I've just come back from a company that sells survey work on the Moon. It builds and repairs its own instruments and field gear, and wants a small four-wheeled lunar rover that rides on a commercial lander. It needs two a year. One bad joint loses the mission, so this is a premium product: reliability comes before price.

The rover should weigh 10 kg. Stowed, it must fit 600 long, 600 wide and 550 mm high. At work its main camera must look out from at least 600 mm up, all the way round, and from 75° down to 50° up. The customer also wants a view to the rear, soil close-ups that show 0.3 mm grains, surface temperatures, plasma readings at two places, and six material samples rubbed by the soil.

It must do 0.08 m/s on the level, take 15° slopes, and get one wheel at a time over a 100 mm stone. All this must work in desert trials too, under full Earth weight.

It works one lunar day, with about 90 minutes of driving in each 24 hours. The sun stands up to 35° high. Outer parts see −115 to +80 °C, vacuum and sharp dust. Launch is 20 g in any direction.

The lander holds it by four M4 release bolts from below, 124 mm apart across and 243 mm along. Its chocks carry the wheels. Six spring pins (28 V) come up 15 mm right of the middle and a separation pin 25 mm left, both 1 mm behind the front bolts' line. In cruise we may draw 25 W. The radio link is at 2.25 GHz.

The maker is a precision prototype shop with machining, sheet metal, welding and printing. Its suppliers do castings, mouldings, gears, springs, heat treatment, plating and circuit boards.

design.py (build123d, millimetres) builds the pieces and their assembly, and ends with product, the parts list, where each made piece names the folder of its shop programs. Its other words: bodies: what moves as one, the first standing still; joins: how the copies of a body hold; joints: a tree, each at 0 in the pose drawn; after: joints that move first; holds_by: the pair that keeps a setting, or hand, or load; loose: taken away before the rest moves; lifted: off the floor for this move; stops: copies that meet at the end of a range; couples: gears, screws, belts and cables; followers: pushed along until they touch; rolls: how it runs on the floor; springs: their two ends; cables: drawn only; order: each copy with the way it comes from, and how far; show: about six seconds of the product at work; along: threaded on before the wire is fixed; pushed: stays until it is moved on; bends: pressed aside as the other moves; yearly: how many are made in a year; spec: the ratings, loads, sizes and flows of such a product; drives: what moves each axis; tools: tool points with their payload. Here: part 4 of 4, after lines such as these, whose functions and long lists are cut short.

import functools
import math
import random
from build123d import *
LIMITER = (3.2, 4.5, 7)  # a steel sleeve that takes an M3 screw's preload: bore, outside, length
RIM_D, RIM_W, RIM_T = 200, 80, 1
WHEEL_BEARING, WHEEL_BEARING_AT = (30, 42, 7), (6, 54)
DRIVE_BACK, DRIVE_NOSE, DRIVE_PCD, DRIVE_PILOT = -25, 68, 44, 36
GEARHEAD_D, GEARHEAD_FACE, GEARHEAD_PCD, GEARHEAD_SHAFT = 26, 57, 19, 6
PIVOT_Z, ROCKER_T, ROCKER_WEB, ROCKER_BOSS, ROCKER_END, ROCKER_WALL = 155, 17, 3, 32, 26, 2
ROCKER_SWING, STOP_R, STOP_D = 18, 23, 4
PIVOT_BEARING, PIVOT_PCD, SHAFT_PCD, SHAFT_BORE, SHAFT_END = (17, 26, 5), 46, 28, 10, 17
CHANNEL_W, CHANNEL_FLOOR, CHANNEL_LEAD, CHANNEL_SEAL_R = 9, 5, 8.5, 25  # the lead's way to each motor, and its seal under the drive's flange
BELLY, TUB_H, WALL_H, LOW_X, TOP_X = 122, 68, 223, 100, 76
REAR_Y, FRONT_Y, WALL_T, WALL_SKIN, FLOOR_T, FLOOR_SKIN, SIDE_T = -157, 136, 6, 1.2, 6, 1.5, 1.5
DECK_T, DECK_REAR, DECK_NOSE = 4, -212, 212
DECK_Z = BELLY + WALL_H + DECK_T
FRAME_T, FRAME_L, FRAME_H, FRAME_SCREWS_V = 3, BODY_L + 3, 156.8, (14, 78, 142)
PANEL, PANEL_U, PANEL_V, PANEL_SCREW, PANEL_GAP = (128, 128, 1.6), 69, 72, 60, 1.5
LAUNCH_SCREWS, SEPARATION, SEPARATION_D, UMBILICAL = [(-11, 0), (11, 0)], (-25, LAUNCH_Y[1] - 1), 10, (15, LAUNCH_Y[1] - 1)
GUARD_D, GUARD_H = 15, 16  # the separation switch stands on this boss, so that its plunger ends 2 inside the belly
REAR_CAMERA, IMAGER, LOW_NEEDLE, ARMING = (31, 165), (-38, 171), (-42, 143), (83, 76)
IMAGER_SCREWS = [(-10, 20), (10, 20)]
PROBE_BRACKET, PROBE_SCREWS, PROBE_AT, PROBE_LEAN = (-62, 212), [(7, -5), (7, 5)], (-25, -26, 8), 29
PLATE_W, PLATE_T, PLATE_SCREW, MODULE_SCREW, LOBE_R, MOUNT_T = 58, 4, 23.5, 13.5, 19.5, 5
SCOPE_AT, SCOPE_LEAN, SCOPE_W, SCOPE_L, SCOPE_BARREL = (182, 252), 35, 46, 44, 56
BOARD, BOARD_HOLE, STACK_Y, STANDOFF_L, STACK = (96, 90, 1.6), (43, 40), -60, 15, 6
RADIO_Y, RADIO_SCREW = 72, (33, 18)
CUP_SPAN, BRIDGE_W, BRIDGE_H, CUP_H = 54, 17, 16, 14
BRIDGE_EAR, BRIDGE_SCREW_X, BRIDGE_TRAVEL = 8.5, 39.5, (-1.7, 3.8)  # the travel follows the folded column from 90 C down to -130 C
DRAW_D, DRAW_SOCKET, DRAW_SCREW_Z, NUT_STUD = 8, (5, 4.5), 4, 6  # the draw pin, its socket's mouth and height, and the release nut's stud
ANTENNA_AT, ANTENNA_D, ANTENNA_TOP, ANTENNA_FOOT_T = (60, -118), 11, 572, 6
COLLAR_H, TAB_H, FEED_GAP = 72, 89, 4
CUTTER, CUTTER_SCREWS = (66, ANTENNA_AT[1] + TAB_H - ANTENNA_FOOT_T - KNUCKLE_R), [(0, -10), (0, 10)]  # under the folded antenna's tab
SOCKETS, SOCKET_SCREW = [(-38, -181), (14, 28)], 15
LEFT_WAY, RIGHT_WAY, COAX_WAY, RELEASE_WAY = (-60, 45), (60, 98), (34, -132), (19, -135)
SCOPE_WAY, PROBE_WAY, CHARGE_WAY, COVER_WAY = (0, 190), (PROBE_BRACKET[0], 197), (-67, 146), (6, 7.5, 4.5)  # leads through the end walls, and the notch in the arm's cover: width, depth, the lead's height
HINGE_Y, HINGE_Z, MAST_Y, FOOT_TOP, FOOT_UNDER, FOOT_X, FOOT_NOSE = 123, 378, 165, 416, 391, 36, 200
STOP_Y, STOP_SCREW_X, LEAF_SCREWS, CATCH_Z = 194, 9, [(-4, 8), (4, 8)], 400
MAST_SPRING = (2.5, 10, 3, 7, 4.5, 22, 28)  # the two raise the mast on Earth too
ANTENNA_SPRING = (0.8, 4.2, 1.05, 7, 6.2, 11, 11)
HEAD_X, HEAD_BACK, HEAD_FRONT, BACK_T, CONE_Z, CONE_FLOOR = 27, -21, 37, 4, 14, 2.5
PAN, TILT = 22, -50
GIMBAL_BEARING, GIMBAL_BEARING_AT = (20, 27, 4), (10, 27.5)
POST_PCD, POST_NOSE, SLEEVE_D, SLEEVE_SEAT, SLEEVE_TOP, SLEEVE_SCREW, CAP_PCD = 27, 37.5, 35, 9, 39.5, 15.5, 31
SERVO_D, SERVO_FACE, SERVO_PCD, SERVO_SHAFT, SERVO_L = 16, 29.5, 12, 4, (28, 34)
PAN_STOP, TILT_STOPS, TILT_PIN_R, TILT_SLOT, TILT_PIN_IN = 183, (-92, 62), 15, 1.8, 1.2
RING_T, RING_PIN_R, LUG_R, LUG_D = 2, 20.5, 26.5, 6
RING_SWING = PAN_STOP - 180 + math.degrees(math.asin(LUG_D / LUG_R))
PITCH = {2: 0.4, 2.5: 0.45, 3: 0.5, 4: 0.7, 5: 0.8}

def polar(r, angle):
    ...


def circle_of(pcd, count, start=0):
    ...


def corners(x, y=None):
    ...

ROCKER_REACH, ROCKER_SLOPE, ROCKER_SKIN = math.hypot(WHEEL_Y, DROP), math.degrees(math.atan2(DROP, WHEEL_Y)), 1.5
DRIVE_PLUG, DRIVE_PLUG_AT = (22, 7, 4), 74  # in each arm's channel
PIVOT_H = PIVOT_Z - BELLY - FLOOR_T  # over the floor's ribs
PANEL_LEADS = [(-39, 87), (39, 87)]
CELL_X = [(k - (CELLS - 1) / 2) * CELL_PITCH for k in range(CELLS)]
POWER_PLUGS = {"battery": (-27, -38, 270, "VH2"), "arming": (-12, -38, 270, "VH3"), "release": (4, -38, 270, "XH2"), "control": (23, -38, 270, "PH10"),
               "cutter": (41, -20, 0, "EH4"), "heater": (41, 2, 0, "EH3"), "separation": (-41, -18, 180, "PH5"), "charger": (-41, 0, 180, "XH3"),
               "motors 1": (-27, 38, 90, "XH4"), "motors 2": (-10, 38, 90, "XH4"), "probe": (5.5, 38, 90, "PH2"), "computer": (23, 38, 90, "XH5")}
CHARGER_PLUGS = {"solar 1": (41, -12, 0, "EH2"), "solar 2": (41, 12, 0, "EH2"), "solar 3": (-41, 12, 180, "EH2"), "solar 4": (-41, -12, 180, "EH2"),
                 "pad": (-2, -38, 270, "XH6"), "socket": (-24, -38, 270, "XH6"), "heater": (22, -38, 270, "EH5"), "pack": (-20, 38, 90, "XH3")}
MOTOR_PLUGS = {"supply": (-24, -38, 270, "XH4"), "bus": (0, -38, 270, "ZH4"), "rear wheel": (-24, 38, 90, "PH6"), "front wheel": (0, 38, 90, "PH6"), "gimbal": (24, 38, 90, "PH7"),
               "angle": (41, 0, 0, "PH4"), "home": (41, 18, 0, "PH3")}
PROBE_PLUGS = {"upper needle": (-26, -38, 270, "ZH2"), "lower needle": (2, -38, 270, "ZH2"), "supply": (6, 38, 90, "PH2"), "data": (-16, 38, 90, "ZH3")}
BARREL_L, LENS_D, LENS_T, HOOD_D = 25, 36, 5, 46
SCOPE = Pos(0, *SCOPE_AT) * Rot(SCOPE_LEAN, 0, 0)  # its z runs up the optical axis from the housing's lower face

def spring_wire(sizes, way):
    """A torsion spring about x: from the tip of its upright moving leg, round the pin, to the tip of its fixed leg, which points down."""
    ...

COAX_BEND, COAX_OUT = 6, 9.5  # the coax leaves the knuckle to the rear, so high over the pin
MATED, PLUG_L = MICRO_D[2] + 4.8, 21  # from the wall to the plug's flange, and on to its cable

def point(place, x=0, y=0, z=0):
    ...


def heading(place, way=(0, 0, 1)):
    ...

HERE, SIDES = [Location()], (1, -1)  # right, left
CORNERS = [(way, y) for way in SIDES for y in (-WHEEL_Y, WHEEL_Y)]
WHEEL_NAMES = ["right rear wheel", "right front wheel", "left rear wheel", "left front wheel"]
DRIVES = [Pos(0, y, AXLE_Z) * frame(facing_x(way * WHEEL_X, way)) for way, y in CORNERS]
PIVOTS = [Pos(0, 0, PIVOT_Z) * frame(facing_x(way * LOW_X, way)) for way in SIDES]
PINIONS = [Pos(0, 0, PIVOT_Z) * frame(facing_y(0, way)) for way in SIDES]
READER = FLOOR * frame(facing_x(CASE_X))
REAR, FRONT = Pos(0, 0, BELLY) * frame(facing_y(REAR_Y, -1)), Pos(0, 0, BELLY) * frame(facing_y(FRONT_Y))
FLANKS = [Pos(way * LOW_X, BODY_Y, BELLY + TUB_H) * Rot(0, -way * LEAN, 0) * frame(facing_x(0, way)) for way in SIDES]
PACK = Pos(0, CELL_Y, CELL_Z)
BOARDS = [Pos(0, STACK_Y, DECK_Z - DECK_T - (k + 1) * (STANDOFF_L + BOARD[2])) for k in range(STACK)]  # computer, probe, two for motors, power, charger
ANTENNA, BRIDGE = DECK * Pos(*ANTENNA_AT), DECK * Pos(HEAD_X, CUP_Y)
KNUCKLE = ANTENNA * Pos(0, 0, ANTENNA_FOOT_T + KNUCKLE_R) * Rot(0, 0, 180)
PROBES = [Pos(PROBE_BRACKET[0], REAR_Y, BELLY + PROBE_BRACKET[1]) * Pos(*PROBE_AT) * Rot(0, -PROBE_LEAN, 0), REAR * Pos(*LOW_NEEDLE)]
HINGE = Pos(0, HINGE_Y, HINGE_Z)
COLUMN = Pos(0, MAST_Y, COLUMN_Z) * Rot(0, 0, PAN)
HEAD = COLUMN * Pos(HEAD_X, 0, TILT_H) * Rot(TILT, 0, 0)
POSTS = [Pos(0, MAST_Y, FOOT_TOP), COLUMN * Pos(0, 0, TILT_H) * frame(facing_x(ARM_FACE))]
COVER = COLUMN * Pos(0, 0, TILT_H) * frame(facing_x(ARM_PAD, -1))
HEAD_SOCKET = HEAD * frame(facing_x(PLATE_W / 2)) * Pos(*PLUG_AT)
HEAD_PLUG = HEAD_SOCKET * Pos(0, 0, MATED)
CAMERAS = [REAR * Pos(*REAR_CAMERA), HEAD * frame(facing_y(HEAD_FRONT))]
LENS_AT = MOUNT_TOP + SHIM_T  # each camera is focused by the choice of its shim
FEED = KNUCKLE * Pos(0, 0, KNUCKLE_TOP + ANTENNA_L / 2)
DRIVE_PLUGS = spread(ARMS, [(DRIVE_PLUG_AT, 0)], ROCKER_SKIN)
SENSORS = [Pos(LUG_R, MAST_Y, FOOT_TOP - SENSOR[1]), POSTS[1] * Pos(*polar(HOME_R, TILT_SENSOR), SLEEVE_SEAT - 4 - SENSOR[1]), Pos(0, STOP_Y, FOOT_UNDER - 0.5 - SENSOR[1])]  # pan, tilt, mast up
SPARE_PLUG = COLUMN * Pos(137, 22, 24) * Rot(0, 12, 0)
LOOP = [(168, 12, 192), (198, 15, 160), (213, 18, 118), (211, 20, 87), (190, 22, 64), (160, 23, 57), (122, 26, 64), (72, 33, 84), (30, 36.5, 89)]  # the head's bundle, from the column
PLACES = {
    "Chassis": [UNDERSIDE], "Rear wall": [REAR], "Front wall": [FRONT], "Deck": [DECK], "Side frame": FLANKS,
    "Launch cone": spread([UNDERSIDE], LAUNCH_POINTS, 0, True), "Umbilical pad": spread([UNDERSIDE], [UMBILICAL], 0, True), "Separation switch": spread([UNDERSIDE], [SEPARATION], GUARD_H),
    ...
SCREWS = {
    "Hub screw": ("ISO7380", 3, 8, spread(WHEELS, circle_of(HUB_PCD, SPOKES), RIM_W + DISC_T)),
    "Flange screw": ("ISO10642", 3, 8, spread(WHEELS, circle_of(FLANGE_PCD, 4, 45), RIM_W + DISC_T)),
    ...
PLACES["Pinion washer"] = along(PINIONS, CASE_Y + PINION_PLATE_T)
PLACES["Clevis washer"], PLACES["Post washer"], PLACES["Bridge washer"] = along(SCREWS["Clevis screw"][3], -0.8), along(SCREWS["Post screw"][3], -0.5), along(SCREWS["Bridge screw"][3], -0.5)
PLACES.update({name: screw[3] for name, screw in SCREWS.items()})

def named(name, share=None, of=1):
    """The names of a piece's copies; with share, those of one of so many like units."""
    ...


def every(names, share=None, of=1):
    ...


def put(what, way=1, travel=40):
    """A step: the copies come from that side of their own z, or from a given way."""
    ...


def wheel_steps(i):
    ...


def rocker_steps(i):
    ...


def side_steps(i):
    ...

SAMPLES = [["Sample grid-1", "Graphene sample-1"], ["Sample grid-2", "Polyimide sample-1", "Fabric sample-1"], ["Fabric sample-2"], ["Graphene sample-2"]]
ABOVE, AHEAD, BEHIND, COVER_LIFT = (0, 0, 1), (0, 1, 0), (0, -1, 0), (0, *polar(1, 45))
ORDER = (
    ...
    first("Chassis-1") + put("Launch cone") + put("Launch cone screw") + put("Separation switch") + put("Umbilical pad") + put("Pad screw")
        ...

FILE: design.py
    + put("@mast", ABOVE, 50) + put("Hinge pin", 1, 100) + put("Hinge washer") + put("Hinge screw") + put("Latch leaf") + put("Leaf screw") + put("Spare plug", -1)
    + [{"put": named("Cable tie"), "in_place": "tied"}]
    + put("Belly blanket", -1) + put("Skirt blanket") + put("Rear blanket") + put("Hem tape", 1, 8) + put("Front blanket", 1, 8) + put("Arming switch") + rocker_steps(0) + rocker_steps(1)
    # Every lead is plugged in through the open sides before these are shut; the solar leads' loops let each side stand 100 off for that
    + side_steps(0) + side_steps(1) + put("Lens cap") + sum((wheel_steps(i) for i in range(4)), [])
)

GIMBAL_FIXED = ["Gimbal post", "Gimbal motor", "Gimbal bearing inner", "Post spacer", "Gimbal nut", "Gimbal motor screw", "Post sleeve", "Post dowel", "Post washer", "Post screw"]
GIMBAL_TURNS = ["Gimbal sleeve", "Gimbal motor shaft", "Gimbal bearing outer", "Gimbal spacer", "Gimbal wave spring", "Gimbal cap", "Cap screw", "Sleeve screw"]
COVERS = ("right cover", "left cover")
BODIES = {
    "body": ["Chassis-1"],
    **{name: every(["Rocker", "Half shaft", "Side gear", "Gear set screw", "Circlip", "Lead seal", "Pivot bearing inner", "Rocker screw", "Drive housing", "Wheel motor", "Wheel bearing inner", "Axle spacer", "Wheel nut",
                    "Gearhead screw", "Drive screw", "Drive plug", "Channel seal"], i, 2) + named("Angle ring")[i:] for i, name in enumerate(("right rocker", "left rocker"))},
    **{name: every(["Pinion", "Pinion bush"], i, 2) for i, name in enumerate(("front pinion", "rear pinion"))},
    **{name: every(["Wheel", "Hub disc", "Drive flange", "Wheel motor shaft", "Wheel bearing outer", "Wheel spacer", "Wheel seal", "Hub screw", "Flange screw",
                    "Drive dog", "Drive slider", "Wheel wave spring"], i, 4) + SAMPLES[i] for i, name in enumerate(WHEEL_NAMES)},
    "mast": every(["Mast foot", "Hinge bush", "Catch pin", "Damper case"]) + every(GIMBAL_FIXED, 0, 2) + ["Gimbal stop pin-1", "Hall switch-1", "Magnet-3"],
    "pan ring": ["Pan ring-1"],
    "column": every(["Mast column", "Insert", "Arm cover", "Cover seal", "Cover screw", "Cable clip", "Clip screw", "Column screw", "Spare plug", "Cable tie"]) + every(GIMBAL_TURNS, 0, 2) + every(GIMBAL_FIXED, 1, 2)
    + ["Gimbal stop pin-2", "Hall switch-2", "Magnet-1"],
    "head": every(["Head housing", "Head back", "Head radiator", "Head socket", "Jackpost", "Head plug", "Stow cone", "Stow bolt", "Back screw", "Cone screw", "Radiator screw", "Plug screw"])
    + ["Camera module-2", "Focus shim-2", "Magnet-2"] + every(GIMBAL_TURNS + ["Camera plate", "Lens mount", "Lens barrel", "Wide lens", "Lens hood", "Camera screw", "Module screw", "Mount screw"], 1, 2),
    "antenna": every(["Antenna knuckle", "Antenna skirt", "Antenna feed", "Antenna rod", "Antenna tip", "Antenna collar", "Antenna tab", "Antenna sleeve"]),
    "stow bridge": every(["Stow bridge", "Stow cup", "Cup screw", "Draw pin", "Preload screw", "Release nut"]),
    "lens cap": ["Lens cap-1"],
    **{name: named("Side blanket", i, 2) for i, name in enumerate(COVERS)},
}


def pairs(a, b, how):
    """Joins each copy of a to the copy of b that it belongs to."""
    ones, others = named(a), named(b)
    return [[one, others[k * len(others) // len(ones)], how] for k, one in enumerate(ones)]


# The ball bearings slide into their seats, and shoulders, spigots, spacers, nuts and circlips hold them
JOINS = (
    pairs("Wheel seal", "Wheel", "press") + pairs("Lead seal", "Half shaft", "press") + pairs("Channel seal", "Rocker", "press")
    + pairs("Post dowel", "Gimbal post", "press") + [[sleeve, seat, "glue"] for i, seat in enumerate(("Mast foot-1", "Mast column-1")) for sleeve in named("Post sleeve", i, 2)]
    + pairs("Pivot seal", "Pivot housing", "press") + pairs("Stop pin", "Pivot housing", "glue") + pairs("Circlip", "Half shaft", "snap")
    + pairs("Pinion bush", "Pinion", "press") + pairs("Hinge bush", "Mast foot", "press") + pairs("Catch pin", "Mast foot", "glue")
    + pairs("Insert", "Mast column", "press")  # knurled, and melted in
    + [["Angle ring-1", "Half shaft-1", "glue"]] + [[sample, f"Wheel-{i + 1}", "glue"] for i in range(4) for sample in SAMPLES[i]]
    + [[cell, holder, "glue"] for cell in named("Cell") for holder in named("Cell holder")] + [["Battery protection-1", holder, "glue"] for holder in named("Cell holder")]
    + [[strip, f"Cell-{k}", "weld"] for strip, cells in zip(every(["Long bus strip", "Short bus strip"]), ((1, 2, 3, 4), (5, 6, 7, 8), (3, 4, 5, 6), (1, 2), (7, 8))) for k in cells]
    + pairs("Skirt blanket", "Chassis", "glue") + pairs("Rear blanket", "Rear wall", "glue") + pairs("Front blanket", "Front wall", "glue")  # by polyimide tape, which peels off
    + pairs("Flank blanket", "Side frame", "glue") + pairs("Belly blanket", "Chassis", "glue") + pairs("Hem tape", "Rear blanket", "glue")
    + pairs("Battery blanket", "Battery protection", "glue") + pairs("Deck heater", "Deck", "glue")
    + pairs("Deck radiator", "Deck", "glue") + pairs("Front radiator", "Front wall", "glue") + pairs("Rear radiator", "Rear wall", "glue")
    + pairs("Dowel", "Differential case", "press") + pairs("Drive plug", "Rocker", "glue") + [["Battery heater-1", cell, "glue"] for cell in named("Cell")]
    + [[copy, seat, "glue"] for name, seats in (("Gimbal stop pin", ("Mast foot-1", "Gimbal post-2")), ("Hall switch", ("Mast foot-1", "Mast column-1", "Mast stop-1")),
                                                ("Magnet", ("Mast column-1", "Head housing-1", "Mast foot-1"))) for copy, seat in zip(named(name), seats)]
    + pairs("Grommet", "Deck", "snap") + pairs("Bundle grommet", "Deck", "snap") + pairs("Lead grommet", "Deck", "snap") + pairs("Lid grommet", "Microscope lid", "snap") + pairs("Rear grommet", "Rear wall", "snap")
    + [["Wall grommet-1", "Rear wall-1", "snap"], ["Wall grommet-2", "Front wall-1", "snap"]] + pairs("Cover seal", "Arm cover", "glue")
    + pairs("Wide lens", "Lens barrel", "glue") + pairs("Lens hood", "Lens barrel", "glue") + pairs("Microscope lens", "Microscope barrel", "glue") + pairs("Microscope radiator", "Microscope housing", "glue")
    + [["Probe insulator-1", "Probe bracket-1", "glue"], ["Probe insulator-2", "Rear wall-1", "glue"]] + pairs("Probe needle", "Probe insulator", "glue")
    + [[part, "Antenna skirt-1", "glue"] for part in every(["Antenna knuckle", "Antenna collar", "Antenna tab", "Antenna sleeve", "Antenna feed"])]
    + [[part, "Antenna rod-1", "glue"] for part in every(["Antenna feed", "Antenna tip"])] + pairs("Antenna pin", "Antenna foot", "glue")
)


def cable(d, finish, *runs):
    """Each run is a body and the points that lie on it."""
    stops = [(run[0], Vector(*p)) for run in runs for p in run[1:]]
    ways = [((stops[min(k + 1, len(stops) - 1)][1] - p).normalized() if k + 1 < len(stops) else Vector()) + ((p - stops[k - 1][1]).normalized() if k else Vector()) for k, (_, p) in enumerate(stops)]
    return {"d": d, "finish": finish, "through": [[body, [round(v, 1) for v in p], [round(v, 3) for v in way.normalized()]] for (body, p), way in zip(stops, ways)]}


def plug(board, spot, out=14):
    """The last two points of a lead: in front of a board's plug, and at its pins."""
    x, y, way, _ = spot
    return [point(BOARDS[board], x + polar(r, way)[0], y + polar(r, way)[1], 4) for r in (7 + out, 0)]


def link(d, finish, a, spot_a, b, spot_b, *between):
    return cable(d, finish, ("body", *plug(a, spot_a)[::-1], *between, *plug(b, spot_b)))


def wheel_leads(i):
    """From the motor to the plug in its rocker's arm, and from there through the half shaft and the differential's lid to the board."""
    way, end = CORNERS[i][0], math.copysign(1, CORNERS[i][1])
    rocker, half = ("right rocker", "left rocker")[i // 2], DRIVE_PLUG[0] / 2
    arm, seal = lambda reach, z: point(DRIVE_PLUGS[i], reach, 0, z), CHANNEL_LEAD - ROCKER_SKIN
    target = plug(2 + i // 2, MOTOR_PLUGS[("rear wheel", "front wheel")[i % 2]], 14 + 6 * (i // 2 == 0))
    return [cable(3, "black rubber", (rocker, arm(62, 8.5), arm(56, 6.5), arm(49, seal), arm(41, seal), arm(32, 5.5), arm(half + 7, 2), arm(half, 2))),
            cable(3, "black rubber", (rocker, arm(-half, 2), arm(-half - 7, 2), arm(-34, 6), arm(-50, 9.5), (way * 135, end * 7, PIVOT_Z - 1), (way * 126, end * 2, PIVOT_Z),
                                      (way * 120, end * 2, PIVOT_Z), (way * 70, end * 2, PIVOT_Z), (way * 17, end * 2, PIVOT_Z)),
                  ("body", (way * 3, end * 2.5, PIVOT_Z + 11), (way * 2.5, end * 2.5, PIVOT_Z + 30), (way * 5, end * 5 + 4, 215), (target[0][0], target[0][1] + 12, target[0][2] - 22), *target))]


def solar_lead(i):
    """Hangs in a service loop."""
    flank, way, start = FLANKS[i // 2], SIDES[i // 2], PANEL_LEADS[i % 2]
    target = plug(5, CHARGER_PLUGS[f"solar {i + 1}"], 8)
    y, plug_y = point(flank, *start)[1], target[0][1]
    return cable(2, "red plastic", ("body", point(flank, *start, FRAME_T + PANEL_GAP), point(flank, *start, -4), (way * 80, y, 255), (way * 88, y, 205), (way * 78, (y + plug_y) / 2, 180),
                                    (way * 68, plug_y, 205), (way * 66, plug_y, 238), *target))


on_column = lambda *points: ("column", *[point(COLUMN, *p) for p in points])
on_pack = lambda *points: ("body", *[point(PACK, *p) for p in points])
BONDING_WIRES = [[(-86, 156, 1.3), (-86, 139, 8), (-84, 110, 13), (-88, 70, 14), (-101, 25, 12)], [(-84, 156, 1.3), (-83, 139, 8), (-78, 110, 13), (-66, 75, 14), (-53, 43, 13)]]  # taped to the right cover
SERVO_END = SERVO_FACE - sum(SERVO_L)
COMPUTER = lambda x, end: (x, end * 40, 90 * end, 0)

# Supply: a 4S2P pack (14.4 V, 6.8 Ah, 98 Wh) with its protection module, behind a 7 A fuse.
#   Charger board, 28 V: four solar panels, each through a diode; the lander's pad under the belly and, on the ground, the rear deck socket, each through a 2 A fuse
#   and diodes of its own, so that the idle one's contacts are dead. These two also feed the deck's heater (0.7 A). The step-down charger holds the panels at 21 V,
#   their best voltage when hot, and gives 16.8 V, 0.5 A at most, but only 0.1 A while the lander feeds the pad. Cold and unloaded, the panels rise to 48 V; its chip bears 76.
#   Income, after converter and diodes: the two lit panels give the pack 6.8 W with the sun abeam and 10 degrees up, and 5.8 W with it 40 up; then 5.1 W at
#   30 degrees off the beam, within which the rover parks, and 4.3 W at 45.
#   Mean load 4.0 W: computer 1.3 (awake a third of the time), other boards 0.4, radio 1.1 (a quarter of the time), cameras 0.4 (a tenth), drives 0.7 (100 minutes
#   a day), battery heater 0.1 (1 W in the cold of the morning). The pack bridges the 18 W of a drive.
#   Battery bus, 14.4 V, behind the arming switch: the battery's heater (0.35 A, fused), and the main switch. That is on while the lander holds WAKE high;
#   once the separation switch has closed, a latch holds it on whatever the plunger does, until the rover is disarmed.
#   Release nut (1.5 A) and cord cutter (0.5 A) each need the separation switch, ARM and a FIRE line of their own; the mast's Hall switch tells when to cut the cord.
#   Motor bus, 14.4 V 5 A fused, behind the stop switch, which the computer must hold on. Motor and probe boards make their 5 V from a load switch
#   of their own, so a stop loses no count; while it sleeps, the computer turns that off and keeps the counts.
#   5 V 2.5 A, which a watchdog turns off and on: computer; radio, and cameras with thermal imager, each on a load switch. The middle deck socket carries test data.
# Motor board 1 drives the right wheels (1 A each at their peak torque) and pan (0.18 A), and reads the angle reader and pan's home switch; board 2 the left wheels
#   and tilt, with its home switch.
# Tip guard: the rover would tip at 29 degrees nose down, 34 nose up and 43 sideways. Beyond 12 degrees the computer's inertial unit slows it to 0.03 m/s, from which
#   a dead stop on the Moon rocks it by less than 1 degree; at 20 nose down, or 25 any other way, it stops the wheels, and lets them only back out.
# Each motor's two leads and its encoder's four share one cable. The motors have no brakes: under lunar weight their gearing holds.
# Each lead is threaded by its small end: a micro plug at its unit, through holes of 9 or more; the needle's by its two-pole plug, through one of 6; the head's bundle
#   by its micro-D, through the deck's slot. The slit grommets and seals go in after it. The rockers' channels and the arm cover's notch are open to one side.
# The head's bundle slides in its clip, and draws from its loop what a full turn of the column asks.
CABLES = [
    *[lead for i in range(4) for lead in wheel_leads(i)], *[solar_lead(i) for i in range(4)],
    cable(5, "orange plastic", ("head", point(HEAD_PLUG, 0, 0, PLUG_L), point(HEAD_PLUG, 0, 0, PLUG_L + 17)), on_column((132, 9, 237), *LOOP, (6, 36.5, 89), (-8, 36.5, 89), (-42, 33, 76)),
          ("body", (-62, 135, 468), (-62, 78, 425), (LEFT_WAY[0], LEFT_WAY[1] + 6, 380), (LEFT_WAY[0], LEFT_WAY[1] + 1.3, DECK_Z + 4), (LEFT_WAY[0], LEFT_WAY[1] + 1.3, DECK_Z - 8), (-48, 26, 322), *plug(0, COMPUTER(-26, 1)))),
    cable(2.5, "orange plastic", ("column", point(POSTS[1], 0, 0, SERVO_END), point(COVER, 0, -3, 0), *[point(COVER, 0, y, COVER_WAY[2]) for y in (-11, -16, -21, -25)]), on_column((-72, 0, 215), (-72, 4, 162), (-60, 18, 128), (-42, 50, 104), (-42, 62, 78)),
          ("body", (-65, 135, 473), (-64, 76, 430), (LEFT_WAY[0], LEFT_WAY[1] + 1, 382), (LEFT_WAY[0], LEFT_WAY[1] - 2.6, DECK_Z + 4), (LEFT_WAY[0], LEFT_WAY[1] - 2.6, DECK_Z - 10), (-40, 36, 300), (15, 24, 284), *plug(3, MOTOR_PLUGS["gimbal"]))),
    cable(2, "orange plastic", ("head", point(HEAD, 15, HEAD_FRONT - 18), point(HEAD, 16, 13), point(HEAD, 20, 10), point(HEAD_SOCKET, 0, 0, -5))),
    cable(2, "white plastic", on_column((213, 22, 118), (215, 24, 86), (193, 26, 59), (160, 27, 53), (140, 26, 53), (137, 23, 40)), ("column", point(SPARE_PLUG))),
    cable(3, "white plastic", ("mast", point(POSTS[0], 0, 0, SERVO_END), (6, MAST_Y + 1, 370), (24, MAST_Y + 6, 366), (48, 178, 374), (56, 174, 400), (56, 146, 414), (58, 116, 400)),
          ("body", (RIGHT_WAY[0], RIGHT_WAY[1] + 3, 372), (*RIGHT_WAY, DECK_Z + 3), (*RIGHT_WAY, DECK_Z - 10), (52, 70, 312), (30, 24, 300), *plug(2, MOTOR_PLUGS["gimbal"]))),
    cable(1.5, "white plastic", ("mast", point(SENSORS[0]), (LUG_R, MAST_Y, 388), (34, MAST_Y + 5, 378), (48, 175, 378), (53, 171, 400), (53, 146, 411), (55, 118, 398)),
          ("body", (RIGHT_WAY[0] - 2.5, RIGHT_WAY[1] + 3, 372), (RIGHT_WAY[0] - 2.7, RIGHT_WAY[1], DECK_Z + 3), (RIGHT_WAY[0] - 2.7, RIGHT_WAY[1], DECK_Z - 10), (66, 40, 312), (72, -26, 302), *plug(2, MOTOR_PLUGS["home"]))),
    cable(1.5, "white plastic", ("column", point(SENSORS[1]), point(SENSORS[1], 0, 0, -33)), on_column((-68, 8, 216), (-70, 7, 162), (-58, 21, 128), (-40, 52, 104), (-40, 64, 78)),
          ("body", (-67, 135, 471), (-66, 76, 428), (LEFT_WAY[0] - 3, LEFT_WAY[1] + 2, 382), (LEFT_WAY[0] - 2.8, LEFT_WAY[1] - 1.6, DECK_Z + 4), (LEFT_WAY[0] - 2.8, LEFT_WAY[1] - 1.6, DECK_Z - 10),
           (-40, 42, 296), (40, 30, 280), (72, -22, 282), *plug(3, MOTOR_PLUGS["home"]))),
    cable(1.5, "white plastic", ("body", point(SENSORS[2]), (0, STOP_Y - 3, 370.5), (4, STOP_Y - 10, 368), (24, 181, 359), (44, 176, 358), (54, 150, 355), (57, 116, 358),
                                 (RIGHT_WAY[0] + 2.7, RIGHT_WAY[1] + 5, 359), (RIGHT_WAY[0] + 2.7, RIGHT_WAY[1], DECK_Z + 2), (RIGHT_WAY[0] + 2.7, RIGHT_WAY[1], DECK_Z - 10), (54, 40, 324), *plug(0, COMPUTER(31, 1)))),
    cable(2.5, "black rubber", ("body", point(READER, 0, PIVOT_H + 22, 4), (47, -2, 200), (66, -24, 250), (74, -52, 285), *plug(2, MOTOR_PLUGS["angle"]))),
    cable(3, "red plastic", on_pack((-30, -8, 15), (-42, -8, 13.5), (-76, -8, 13.5), (-87, -11, 24)), ("body", (-74, -124, 205), (-36, -138, 245), *plug(4, POWER_PLUGS["battery"]))),
    cable(2, "red plastic", on_pack((CELL_X[-1] + 6, 0, -9), (86, 2, -5), (88, 8, 14)), ("body", (84, -58, 215), (76, -54, 258), *plug(4, POWER_PLUGS["heater"]))),
    cable(2, "red plastic", ("body", point(PLACES["Deck heater"][0], 0, -26, -3), (30, -96, 341), (38, -120, 336), (40, -134, 300), (30, -132, 256), *plug(5, CHARGER_PLUGS["heater"]))),
    cable(2.5, "white plastic", ("body", point(PLACES["Separation switch"][0], 0, 0, 16), (*SEPARATION, 170), (-50, 60, 215), (-60, -20, 232), (-74, -60, 256), *plug(4, POWER_PLUGS["separation"]))),
    cable(3, "grey plastic", ("body", (*UMBILICAL, BELLY + FLOOR_T), (*UMBILICAL, 150), (-16, 50, 205), (-18, -40, 226), (-4, -112, 232), (-2, -127, 241), *plug(5, CHARGER_PLUGS["pad"]))),
    *[cable(2, finish, on_pack(*[(way * x, y, z) for x, y, z in ((60, -33, 4), (57, -36, 9), (49, -32, 14.5), (40, -24, 15), (30, -20, 15))])) for way, finish in ((1, "red plastic"), (-1, "black rubber"))],
    *[cable(1, "white plastic", on_pack((x, way * 33, 4), (x, way * 36, 10), (x * 0.8, way * 34, 14.5), (x * 0.6, way * 28, 15))) for x, way in ((-40, 1), (40, 1), (0, -1))],
    cable(2.5, "red plastic", ("body", point(REAR, *ARMING, -15.5), point(REAR, ARMING[0] - 4, ARMING[1] + 4, -26), (30, -134, 240), *plug(4, POWER_PLUGS["arming"]))),
    cable(2, "white plastic", ("stow bridge", point(BRIDGE, -3, 8, BRIDGE_H + 6), point(BRIDGE, -4, 14, BRIDGE_H + 10)), ("body", (HEAD_X - 6, -152, 378), (HEAD_X - 8, -138, 368), (*RELEASE_WAY, DECK_Z + 3), (*RELEASE_WAY, DECK_Z - 10), (10, -134, 285), *plug(4, POWER_PLUGS["release"]))),
    cable(2, "white plastic", ("body", (*CUTTER, DECK_Z - DECK_T - 6), (70, -46, 328), (72, -70, 310), (74, -82, 278), *plug(4, POWER_PLUGS["cutter"]))),
    *[cable(0.8, "copper", ("antenna", point(FEED, 0, 0, -2), point(FEED, 0, 2.5, way * 0.8), point(FEED, 0, ANTENNA_D / 2 - 0.5, way * FEED_GAP / 2))) for way in SIDES],
    cable(2, "#cfe0c0 plastic", ("antenna", point(FEED, 0, 0, -2), point(FEED, 0, 0, -20), *[point(KNUCKLE, 0, y, COAX_OUT + z) for y, z in ((0, 14), (0, COAX_BEND), (1.8, 1.8), (COAX_BEND, 0), (11, 0))], point(KNUCKLE, 4, 19, 14)),
          ("body", (47, -143, 381), (38, -138, 374), (*COAX_WAY, DECK_Z + 4), (*COAX_WAY, DECK_Z - 8), (50, -124, 328), (60, -100, 326), (62, 30, 328), (54, 62, 334), (38, 66, 336))),
    cable(3, "white plastic", ("body", (-10, RADIO_Y - 23, 336), (-10, 30, 335), *plug(0, COMPUTER(-10, 1)))),
    cable(3, "white plastic", ("body", (*SOCKETS[1], DECK_Z), (*SOCKETS[1], DECK_Z - 6), (12, 18, 334), *plug(0, COMPUTER(8, 1)))),
    cable(3, "orange plastic", ("body", point(REAR, *REAR_CAMERA, -18), point(REAR, REAR_CAMERA[0], REAR_CAMERA[1] + 14, -30), *plug(0, COMPUTER(28, -1), 8))),
    cable(3, "orange plastic", ("body", point(REAR, *IMAGER, -20), point(REAR, IMAGER[0] + 3, IMAGER[1] + 12, -31), *plug(0, COMPUTER(-28, -1), 8))),
    cable(3, "orange plastic", ("body", point(SCOPE, 0, 0, 26), point(SCOPE, 0, 0, SCOPE_L + 3), (0, FRONT_Y + 5, BELLY + 189), (0, FRONT_Y - 10, BELLY + 190), (14, 90, 316), (24, 30, 322), *plug(0, COMPUTER(26, 1)))),
    cable(1.5, "black rubber", ("body", *[point(PROBES[0], 0, 0, z) for z in (8, -23, -29)], (-69, -174, 315), (PROBE_BRACKET[0], REAR_Y - 4, BELLY + 197), (PROBE_BRACKET[0], REAR_Y + 10, BELLY + 197), (-44, -128, 320), *plug(1, PROBE_PLUGS["upper needle"], 8))),
    cable(1.5, "black rubber", ("body", *[point(PROBES[1], 0, 0, z) for z in (8, -23, -29)], (-24, -122, 290), *plug(1, PROBE_PLUGS["lower needle"]))),
    cable(2.5, "grey plastic", ("body", (-49, -176, DECK_Z + 12), (-78, -170, 358), (-116, -178, 348), (-134, -184, 318), (-122, -180, 280), (-92, -178, 263),
                               *[point(REAR, *CHARGE_WAY, z) for z in (10, 3, -8)], (-58, -136, 262), (-38, -130, 252), *plug(5, CHARGER_PLUGS["socket"]))),
    *[cable(1, "black rubber", ("right cover", *[point(FLANKS[0], u, v, FRAME_T + w) for u, v, w in wire])) for wire in BONDING_WIRES],
    link(2.5, "red plastic", 5, CHARGER_PLUGS["pack"], 4, POWER_PLUGS["charger"], (-40, 2, 254), (-64, -24, 262)),
    link(2.5, "red plastic", 4, POWER_PLUGS["motors 1"], 3, MOTOR_PLUGS["supply"], (-56, 2, 272), (-62, -60, 278), (-52, -118, 282)),
    link(2.5, "red plastic", 4, POWER_PLUGS["motors 2"], 2, MOTOR_PLUGS["supply"], (-50, 12, 284), (-66, -60, 294), (-54, -118, 299)),
    link(2, "red plastic", 4, POWER_PLUGS["probe"], 1, PROBE_PLUGS["supply"], (9, 16, 291)),
    link(2.5, "red plastic", 4, POWER_PLUGS["computer"], 0, COMPUTER(17, 1), (36, 20, 300)),
    link(2, "white plastic", 1, PROBE_PLUGS["data"], 0, COMPUTER(-18, 1), (-17, 7, 324)),
    link(2.5, "white plastic", 4, POWER_PLUGS["control"], 0, COMPUTER(18, -1), (18, -128, 300)),
    link(2.5, "white plastic", 2, MOTOR_PLUGS["bus"], 0, COMPUTER(6, -1), (3, -127, 316)),
    link(2.5, "white plastic", 3, MOTOR_PLUGS["bus"], 0, COMPUTER(-8, -1), (-5, -134, 308)),
]


def made(name, material, finish, folder=None, **more):
    return {name: {"folder": folder or name.lower().replace(" ", "_"), "material": material, "finish": finish, **more}}


def thread(male, d, pitch, z0, z1, x=0, y=0):
    return {"male": male, "d": d, "pitch": pitch, "from": [round(x, 3), round(y, 3), z0], "to": [round(x, 3), round(y, 3), z1]}


def unit(name, sold_as, material, finish, grams=None, threads=None):
    return {name: {"bought": sold_as, "material": material, "finish": finish, **({"grams": grams} if grams else {}), **({"threads": threads} if threads else {})}}


def tapped_at(spots, m, z0, z1):
    return [thread(False, m, PITCH[m], z0, z1, x, y) for x, y in spots]


ALLOY, STRONG, POLYMER, TITANIUM = "aluminium 6061-T6", "aluminium 7075-T6", "phenolic laminate", "titanium grade 2"
BRIGHT, IVORY, AMBER, BLACK = "aluminium", "#d8d4c6 paint", "#d9862a plastic", "#1b1b1d paint"
WHEEL_MOTOR = "planetary gear motor 26 mm, 12 V, 439:1, 10 rpm, 3.3 N m, 5 N m peak at 1 A, encoder, vacuum grade"  # a square stone of 100 asks 4 N m on Earth
GIMBAL_MOTOR = "planetary gear motor 16 mm, 12 V, 326:1, 20 rpm, 0.35 N m, 0.5 N m peak, encoder, vacuum grade"
BEARINGS = [(kind, f"ball bearing {number}, {d} x {outside} x {width}, stainless, C3 play, vacuum grease", grams) for kind, number, (d, outside, width), grams in (
    ("Wheel", 6806, WHEEL_BEARING, (10, 15)), ("Pivot", 6803, PIVOT_BEARING, (3, 4.5)), ("Gimbal", 6704, GIMBAL_BEARING, (2.4, 3.5)))]
SLEEVE = "compression limiter for M3, stainless, bore 3.2, outside 4.5, length 7"
DAMPER = "viscous rotary hinge damper, barrel 16 x 55, bore 8, pegged, 3 N m s/rad, vacuum grade"  # the mast takes about 3 s to rise on the Moon
PIECES = {
    **made("Chassis", ALLOY, BRIGHT, threads=[thread(False, SEPARATION_D, 1, 0, GUARD_H, *SEPARATION)]),
    **made("Rear wall", ALLOY, BRIGHT, threads=[thread(False, 8, 1, 0, -WALL_T, *ARMING)]), **made("Front wall", ALLOY, BRIGHT), **made("Deck", ALLOY, BRIGHT),
    **made("Side frame", ALLOY, BLACK), **made("Rear gusset", ALLOY, BRIGHT), **made("Front gusset", ALLOY, BRIGHT), **made("Launch cone", TITANIUM, "titanium"),
    **made("Flank blanket", "PET", "gold"), **made("Belly blanket", "PET", "gold"), **made("Battery blanket", "PET", "gold"), **made("Hem tape", "PET", AMBER),
    **made("Channel seal", "silicone", "black rubber"), **made("Cover seal", "silicone", "black rubber"),
    **made("Deck radiator", "PET", "chrome"), **made("Front radiator", "PET", "#4b5867 plastic"), **made("Rear radiator", "PET", "chrome"),
    **made("Side blanket", "PET", "gold"), **made("Rear blanket", "PET", "#8a4512 plastic"), **made("Front blanket", "PET", "gold"), **made("Skirt blanket", "PET", "gold"),
    **made("Blanket stud", "acetal (POM)", "black plastic"),
    **made("Differential case", STRONG, BRIGHT), **made("Side gear", "stainless steel 420", "silver"), **made("Pinion", "stainless steel 420", "silver"), **made("Pinion pin", "stainless steel 420", "steel"),
    **made("Pinion plate", STRONG, BRIGHT), **made("Differential lid", "PA12", "grey plastic"), **made("Half shaft", TITANIUM, "titanium"), **made("Pivot housing", STRONG, BRIGHT), **made("Rocker", STRONG, BRIGHT),
    **made("Drive housing", STRONG, "black anodised aluminium", threads=[thread(True, 30, 1, DRIVE_NOSE - 5, DRIVE_NOSE)]), **made("Wheel nut", TITANIUM, "titanium", threads=[thread(False, 30, 1, 0, 7)]),
    **made("Wheel spacer", STRONG, BRIGHT), **made("Axle spacer", STRONG, BRIGHT), **made("Wheel", STRONG, IVORY), **made("Drive flange", STRONG, BRIGHT), **made("Hub disc", STRONG, BRIGHT),
    **made("Drive dog", "stainless steel 420", "steel"), **made("Drive slider", STRONG, BRIGHT),
    **made("Sample grid", "PA12", "#c9b9a2 plastic"), **made("Graphene sample", "PET", "black plastic", "sample_strip"), **made("Polyimide sample", "PET", AMBER, "sample_strip"),
    **made("Fabric sample", "PET", "#e6dcb8 plastic", "sample_strip"),
    **made("Cell holder", POLYMER, AMBER), **made("Long bus strip", "nickel silver", "nickel silver"), **made("Short bus strip", "nickel silver", "nickel silver"),
    **made("Power board", "FR4", "green"), **made("Charger board", "FR4", "green"), **made("Motor board", "FR4", "green"), **made("Probe board", "FR4", "green"),
    **made("Camera plate", ALLOY, BRIGHT), **made("Lens mount", ALLOY, BRIGHT, threads=[thread(False, 16, 1, 0, MOUNT_T)]), **made("Lens barrel", ALLOY, BRIGHT, threads=[thread(True, 16, 1, -8, -2)]),
    **made("Lens hood", ALLOY, BLACK), **unit("Lens cap", "soft push-on lens cap for 46 mm", "silicone", "black rubber"),
    **made("Microscope housing", ALLOY, "gold", threads=[thread(False, 16, 1, 0, 8)]), **made("Microscope lid", ALLOY, BRIGHT), **made("Microscope radiator", ALLOY, "white paint"),
    **made("Microscope barrel", ALLOY, "gold", threads=[thread(True, 16, 1, -8, -2)]), **made("Microscope stop", ALLOY, "black anodised aluminium"),
    **made("Probe bracket", "PA12", "grey plastic"), **made("Probe insulator", POLYMER, AMBER), **made("Probe needle", TITANIUM, "titanium"),
    **made("Stow bridge", ALLOY, BRIGHT), **made("Stow cup", TITANIUM, "titanium"), **made("Stow cone", STRONG, BRIGHT), **made("Draw pin", "stainless steel 420", "steel"),
    **made("Antenna foot", POLYMER, AMBER), **made("Tie clevis", "acetal (POM)", "white plastic"), **made("Antenna rod", ALLOY, "nickel"), **made("Antenna tip", ALLOY, "nickel"),
    **made("Antenna skirt", ALLOY, "nickel", "antenna_rod"), **made("Antenna feed", "PA12", AMBER),
    **made("Antenna knuckle", "PA12", AMBER), **made("Antenna spring", "stainless spring steel 301", "steel", flexible=True), "Antenna pin": {"bought": "ISO2338 3x26"},
    **unit("Antenna arbor", "plain polymer spacer, bore 3.2, outside 6, length 9", "PTFE", "white plastic"),
    **made("Antenna collar", POLYMER, AMBER), **made("Antenna tab", "PA12", "white plastic"), **made("Antenna sleeve", "PA12", AMBER),
    **made("Mast clevis", POLYMER, AMBER), **made("Mast foot", POLYMER, AMBER), **made("Hinge pin", "stainless steel 303", "steel"), **made("Hinge washer", ALLOY, BRIGHT),
    **unit("Damper case", DAMPER, "aluminium and steel", "aluminium", 20), **unit("Damper rotor", DAMPER, "aluminium and steel", "aluminium", 22),
    **made("Right spring", "stainless spring steel 301", "steel", flexible=True), **made("Left spring", "stainless spring steel 301", "steel", flexible=True),
    **made("Mast stop", ALLOY, BRIGHT), **made("Latch leaf", "stainless spring steel 301", "steel", flexible=True),
    **made("Gimbal post", STRONG, BRIGHT, threads=[thread(True, 20, 1, POST_NOSE - 4, POST_NOSE)]), **made("Gimbal nut", TITANIUM, "titanium", threads=[thread(False, 20, 1, 0, 6)]),
    **made("Gimbal sleeve", STRONG, BRIGHT), **made("Gimbal cap", STRONG, BRIGHT), **made("Gimbal spacer", STRONG, BRIGHT), **made("Post spacer", STRONG, BRIGHT), **made("Pan ring", ALLOY, BRIGHT),
    **made("Mast column", "PA12", "#d5dade paint"), **made("Arm cover", ALLOY, BLACK), **made("Head housing", ALLOY, BRIGHT), **made("Head back", ALLOY, BRIGHT), **made("Head radiator", ALLOY, "white paint"),
    **unit("Wheel motor", WHEEL_MOTOR, "stainless steel", "black steel", 220, tapped_at(circle_of(GEARHEAD_PCD, 4, 45), 2.5, 0, -5)), **unit("Wheel motor shaft", WHEEL_MOTOR, "stainless steel", "steel", 7),
    **unit("Gimbal motor", GIMBAL_MOTOR, "stainless steel", "black steel", 58, tapped_at(circle_of(SERVO_PCD, 2), 2, 0, -5)), **unit("Gimbal motor shaft", GIMBAL_MOTOR, "stainless steel", "steel", 3),
    **{name: spec for kind, sold_as, grams in BEARINGS for part, g in zip(("inner", "outer"), grams) for name, spec in unit(f"{kind} bearing {part}", sold_as, "stainless steel", "steel", g).items()},
    **unit("Wheel wave spring", "bearing preload wave spring 41.6 x 38, 2 high when free, 150 N at 1.5", "stainless spring steel", "steel"),
    **unit("Gimbal wave spring", "bearing preload wave spring 26.7 x 24.4, 2 high when free, 45 N at 1.5", "stainless spring steel", "steel"),
    "Dowel": {"bought": "ISO2338 4x10"}, "Gimbal stop pin": {"bought": "ISO2338 2x6"}, "Magnet": {"bought": "MAGNET 3x2"},
    "Post dowel": {"bought": "ISO2338 2.5x8"}, "Bridge washer": {"bought": "ISO7089 M3"}, **unit("Post sleeve", SLEEVE, "stainless steel", "steel"), **unit("Bridge sleeve", SLEEVE, "stainless steel", "steel"),
    **unit("Preload screw", "set screw with cone point ISO 4027 M5 x 8, 45 H", "alloy steel", "steel", None, [thread(True, 5, 0.8, 2.5, 8.6)]), **unit("Cable tie", "miniature nylon harness tie, 2.5 wide, cut flush", "PA6", "black plastic"),
    **unit("Focus shim", "shim ring DIN 988 16 x 22 x 0.5", "stainless steel", "steel"),
    **unit("Hall switch", "Hall switch in a barrel 4 x 16, 5 V 2 mA, three-core lead", "stainless steel", "steel", 1.5),
    **unit("Drive plug", "six-pole micro strip connector, plug and socket, keyed, sealed and potted, 2 A, 22 x 7 x 4", "plastic", "black plastic", 1.5),
    **unit("Panel spacer", "insulating polymer spacer, bore 2.7, outside 5, length 1.5", "PEEK", "#c9b9a2 plastic", 0.03),
    **unit("Battery heater", "silicone heating mat 14.4 V 5 W with thermostat (5 to 10 C) and thermal fuse", "silicone", "orange plastic", 10),
    **unit("Deck heater", "polyimide foil heater 28 V 20 W, 45 x 55, with thermostat (-25 to -20 C) and thermal fuse", "polyimide", "orange plastic", 4),
    **unit("Separation switch", "plunger separation switch, two poles, 28 V 1 A, M10 x 1 bush", "stainless steel", "steel", 12, [thread(True, SEPARATION_D, 1, 0, -8)]),
    **unit("Umbilical pad", "six-pole target pad for spring pins, with flange, 28 V 2 A", "plastic and gold-plated brass", "gold", 4),
    **unit("Pinion bush", "dry-running polymer collar bush, bore 8, outside 10, length 7.5", "acetal (POM)", "grey plastic"), **unit("Hinge bush", "dry-running polymer collar bush, bore 8, outside 10, length 7.5", "acetal (POM)", "grey plastic"),
    **unit("Circlip", "shaft circlip DIN 471 17 x 1", "spring steel", "steel"), "Clevis washer": {"bought": "ISO7089 M4"}, "Post washer": {"bought": "ISO7089 M3"},
    **unit("Stop pin", "hardened dowel pin 4 m6 x 12, steel, ISO 8734", "hardened steel, 60 HRC", "ground steel"), "Catch pin": {"bought": "ISO2338 3x10"},
    "Insert": {"bought": "INSERT M3x5"}, **unit("Pinion washer", "large or penny washer ISO7093 M3, 9 x 0.8, stainless", "stainless steel", "steel"), **unit("Cell", "lithium-ion cell 18650, 3.6 V 3.4 Ah", "steel", "#5d8f6a plastic", 47),
    **unit("Angle ring", "magnetic encoder ring 23, bore 17", "steel", "black steel", 8), **unit("Angle reader", "magnetic encoder reader, absolute 14 bit, 5 V", "plastic", "black plastic", 5),
    **unit("Solar panel", "triple-junction solar panel 28 V 5 W, two strings of 12 cells, 128 x 128 x 1.6", "cells under glass on laminate", "#141c38 plastic", 52),
    **unit("Battery protection", "4S lithium-ion charge limiter (16.8 V), protection and balancing module, 8 A, with thermistor (charges from 0 to 45 C)", "FR4", "green plastic", 22),
    **unit("Computer", "single-board flight computer with inertial unit and four camera ports, 5 V 3 W, 0.3 W asleep, 96 x 90", "FR4", "green plastic", 90),
    **unit("Radio", "S-band radio transceiver, 5 V 4 W", "aluminium", "gold", 110, tapped_at(corners(*RADIO_SCREW), 3, 0, -8)),
    **unit("Top standoff", "hexagon standoff M3 x 15, female-female, 5.5 across flats, aluminium", "aluminium", "aluminium", None, [thread(False, 3, 0.5, 0, -7), thread(False, 3, 0.5, -STANDOFF_L, 7 - STANDOFF_L)]),
    **unit("Standoff", "aluminium stacking spacer M3 x 15 with a 6 mm stud", "aluminium", "aluminium", None, [thread(True, 3, 0.5, 0, 6), thread(False, 3, 0.5, -STANDOFF_L, 7 - STANDOFF_L)]),
    **unit("Camera module", "colour camera module 2048 x 2048, 5 V 1 W, 35 x 35 x 18", "aluminium and resin", "gold", 55, tapped_at(corners(MODULE_SCREW), 2.5, 0, -6)),
    **unit("Wide lens", "wide-angle objective 7.8 mm f/8, 82 degrees, 36 across, 35 long", "glass", "dark glass", 30),
    **unit("Microscope lens", "achromatic doublet 25 mm, f 50 mm, coated 400-700 nm", "glass", "dark glass", 11),
    **unit("Thermal imager", "thermal imager 80 x 64 with lens, 5 V 0.3 W", "aluminium", BLACK, 50, tapped_at(IMAGER_SCREWS, 3, -WALL_T, -WALL_T - 6)),
    **unit("Arming switch", "arming switch, 28 V 10 A, M8 x 1 bush", "steel", "dark grey plastic", 12, [thread(True, 8, 1, 0, -8)]),
    **unit("Release nut", "hold-down release nut with push-in jaws for M4, 14 V 1.5 A, cuts its own current, stud M4 x 6", "titanium", "titanium", 15, [thread(True, 4, 0.7, 0, -NUT_STUD)]),
    **unit("Cord cutter", "thermal knife for a 0.5 mm polyethylene cord, with its cord clamp, 14 V 0.5 A, 10 s", "aluminium and ceramic", "aluminium", 6, tapped_at(CUTTER_SCREWS, 3, 0, -6)),
    **unit("Deck socket", "six-pole spring-pin umbilical socket with flange", "aluminium", "nickel", 12), **unit("Head plug", "micro-D plug with backshell, 15 poles", "aluminium", "nickel", 6),
    **unit("Head socket", "micro-D panel receptacle, 15 poles", "aluminium", "nickel", 2.5),
    **unit("Jackpost", "hexagon jackpost M2 x 4.8 with a 6 mm stud", "stainless steel", "steel", None, [thread(True, 2, 0.4, 0, -6), thread(False, 2, 0.4, 4.8, 0.6)]),
    **unit("Spare plug", "micro-D test plug, taped", "plastic", "orange plastic", 5), **unit("Cable clip", "nylon P-clip 10 mm, 10 wide, M3", "PA6", "white plastic"),
    **unit("Grommet", "slit rubber grommet for a 12 mm hole, 12 x 9, 4 mm panel", "silicone", "black rubber"), **unit("Bundle grommet", "slit oval rubber grommet for a 28 x 12 slot, bore 9, 4 mm panel", "silicone", "black rubber"),
    **unit("Lead grommet", "slit rubber grommet for a 9 mm hole, 9 x 4, 4 mm panel", "silicone", "black rubber"), **unit("Lid grommet", "slit rubber grommet for a 9 mm hole, 9 x 4, 1.5 mm panel", "silicone", "black rubber"),
    **unit("Wall grommet", "slit rubber grommet for a 9 mm hole, 9 x 4, 1.2 mm panel", "silicone", "black rubber"), **unit("Rear grommet", "slit rubber grommet for a 6 mm hole, 6 x 4, 6 mm panel", "silicone", "black rubber"),
    **unit("Wheel seal", "rotary shaft seal 35 x 42 x 4, spring-loaded PTFE lip", "PTFE", "white plastic"), **unit("Pivot seal", "rotary shaft seal 22 x 28 x 4, spring-loaded PTFE lip", "PTFE", "white plastic"),
    **unit("Lead seal", "slit sealing insert 11 x 7 with two holes for 3 mm cables", "silicone", "black rubber"),
    **{name: {"bought": f"{kind} M{m}x{length}"} for name, (kind, m, length, _) in SCREWS.items()},
}

STOWED = {"pan": -PAN, "tilt": -TILT, "antenna": -90}
product = {
    "name": "Lunar rover",
    "yearly": 2,
    "pieces": PIECES,
    "bodies": BODIES,
    "joins": JOINS,
    "joints": [
        *[{"name": name, "type": "hinge", "on": "body", "moves": name, "at": point(pivot), "axis": [1, 0, 0], "range": [-ROCKER_SWING, ROCKER_SWING], "holds_by": "load", "lifted": True}
          for name, pivot in zip(("right rocker", "left rocker"), PIVOTS)],
        *[{"name": name, "type": "hinge", "on": "body", "moves": name, "at": point(pinion, 0, 0, 21), "axis": [0, 1, 0]} for name, pinion in zip(("front pinion", "rear pinion"), PINIONS)],
        *[{"name": name, "type": "hinge", "on": ("right rocker", "left rocker")[i // 2], "moves": name, "at": point(DRIVES[i], 0, 0, RIM_W / 2), "axis": [1, 0, 0]} for i, name in enumerate(WHEEL_NAMES)],
        {"name": "mast", "type": "hinge", "on": "body", "moves": "mast", "at": point(HINGE), "axis": [1, 0, 0], "range": [0, 90], "after": STOWED, "holds_by": ["Latch leaf-1", "Catch pin-1"]},
        {"name": "pan", "type": "hinge", "on": "mast", "moves": "column", "at": point(COLUMN), "axis": [0, 0, 1], "range": [-PAN_STOP - PAN, PAN_STOP - PAN]},
        {"name": "pan ring", "type": "hinge", "on": "mast", "moves": "pan ring", "at": point(POSTS[0], 0, 0, RING_T / 2), "axis": [0, 0, 1], "range": [-RING_SWING, RING_SWING]},
        {"name": "tilt", "type": "hinge", "on": "column", "moves": "head", "at": point(POSTS[1], 0, 0, 18), "axis": heading(POSTS[1]), "range": [at - TILT for at in TILT_STOPS]},
        {"name": "antenna", "type": "hinge", "on": "body", "moves": "antenna", "at": point(KNUCKLE), "axis": [1, 0, 0], "range": [-90, 0]},
        # Heat and cold move the bridge, by the folded column
        {"name": "stow bridge", "type": "slide", "on": "body", "moves": "stow bridge", "at": point(BRIDGE, 0, 0, LIMITER[2] / 2), "axis": [0, 1, 0], "range": list(BRIDGE_TRAVEL), "holds_by": "load"},
        {"name": "lens cap", "type": "slide", "on": "body", "moves": "lens cap", "at": point(PLACES["Lens cap"][0]), "axis": [0, -1, 0], "range": [0, 20], "loose": True},
        # The side blankets lift up and out, over the heads of their studs
        *[{"name": name, "type": "slide", "on": "body", "moves": name, "at": point(flank, 0, PANEL_V, FRAME_T), "axis": heading(flank, COVER_LIFT), "range": [0, 120], "loose": True}
          for name, flank in zip(COVERS, FLANKS)],
    ],
    "stops": [{"joint": "right rocker", "at": way * ROCKER_SWING, "between": ["Rocker-1", "Stop pin-1"]} for way in SIDES]
    + [{"joint": "mast", "at": 0, "between": ["Mast foot-1", "Mast stop-1"]}, {"joint": "mast", "at": 90, "between": ["Stow cone-1", "Stow cup-1"]}]
    + [{"joint": "stow bridge", "at": at, "between": ["Stow bridge-1", "Bridge sleeve-1"]} for at in BRIDGE_TRAVEL]
    + [{"joint": "antenna", "at": at, "between": ["Antenna knuckle-1", "Antenna foot-1"]} for at in (-90, 0)]
    + [{"joint": "pan ring", "at": way * RING_SWING, "between": ["Pan ring-1", "Gimbal stop pin-1"]} for way in SIDES]
    + [{"joint": "tilt", "at": at - TILT, "between": ["Gimbal sleeve-2", "Gimbal stop pin-2"]} for at in TILT_STOPS],
    "followers": [{"joint": "pan ring", "between": ["Pan ring-1", "Mast column-1"], "pushed": True}],
    "couples": [{"follows": "front pinion", "drive": "right rocker", "ratio": -1, "between": ["Pinion-1", "Side gear-1"]},
                {"follows": "rear pinion", "drive": "right rocker", "ratio": 1, "between": ["Pinion-2", "Side gear-1"]},
                {"follows": "left rocker", "drive": "front pinion", "ratio": 1, "between": ["Side gear-2", "Pinion-1"]}],

    "springs": [{"copy": copy, "from": ["body", point(pin, *spring_wire(sizes, way)[2] @ 1)], "to": [body, point(pin, *spring_wire(sizes, way)[0] @ 0)]} for copy, body, pin, sizes, way in (
        ("Right spring-1", "mast", HINGE, MAST_SPRING, 1), ("Left spring-1", "mast", HINGE, MAST_SPRING, -1), ("Antenna spring-1", "antenna", KNUCKLE, ANTENNA_SPRING, 1))],
    "bends": [["Latch leaf-1", "Catch pin-1"]],
    "rolls": {"along": [0, 1, 0], "wheels": [[name, f"Wheel-{i + 1}"] for i, name in enumerate(WHEEL_NAMES)]},
    "drives": [{"joint": name, "by": [f"Wheel motor-{i + 1}", f"Wheel motor shaft-{i + 1}"], "rated": 3.3, "peak": 5, "speed": 57, "brake": False} for i, name in enumerate(WHEEL_NAMES)]
    + [{"joint": name, "by": [f"Gimbal motor-{i + 1}", f"Gimbal motor shaft-{i + 1}"], "rated": 0.35, "peak": 0.5, "speed": 10, "brake": False} for i, name in enumerate(("pan", "tilt"))],
    "tools": [{"on": "Lens barrel-2", "at": point(CAMERAS[1], 0, 0, LENS_AT + BARREL_L), "payload_kg": 0}],
    "cables": CABLES,
    "order": ORDER,
    "show": [{"move": STOWED, "seconds": 0.8}, {"move": {"mast": 90}, "seconds": 1}, {"move": {"mast": 0}, "seconds": 1.2}, {"move": {"antenna": 0}, "seconds": 0.4},
             {"move": {"roll": 300, "pan": -90, "tilt": 30}, "seconds": 1.6}, {"move": {"right rocker": 12, "pan": 50}, "seconds": 1},
             {"move": {"roll": 0, "right rocker": 0, "pan": 0, "tilt": 0}, "seconds": 1.4}],
    "spec": {"grams": 10000, "volts": 14.4, "watts": 18, "hot": {"Battery heater-1": 30, "Deck heater-1": 20}, "mates": [[cone, "M4"] for cone in named("Launch cone")]},
}
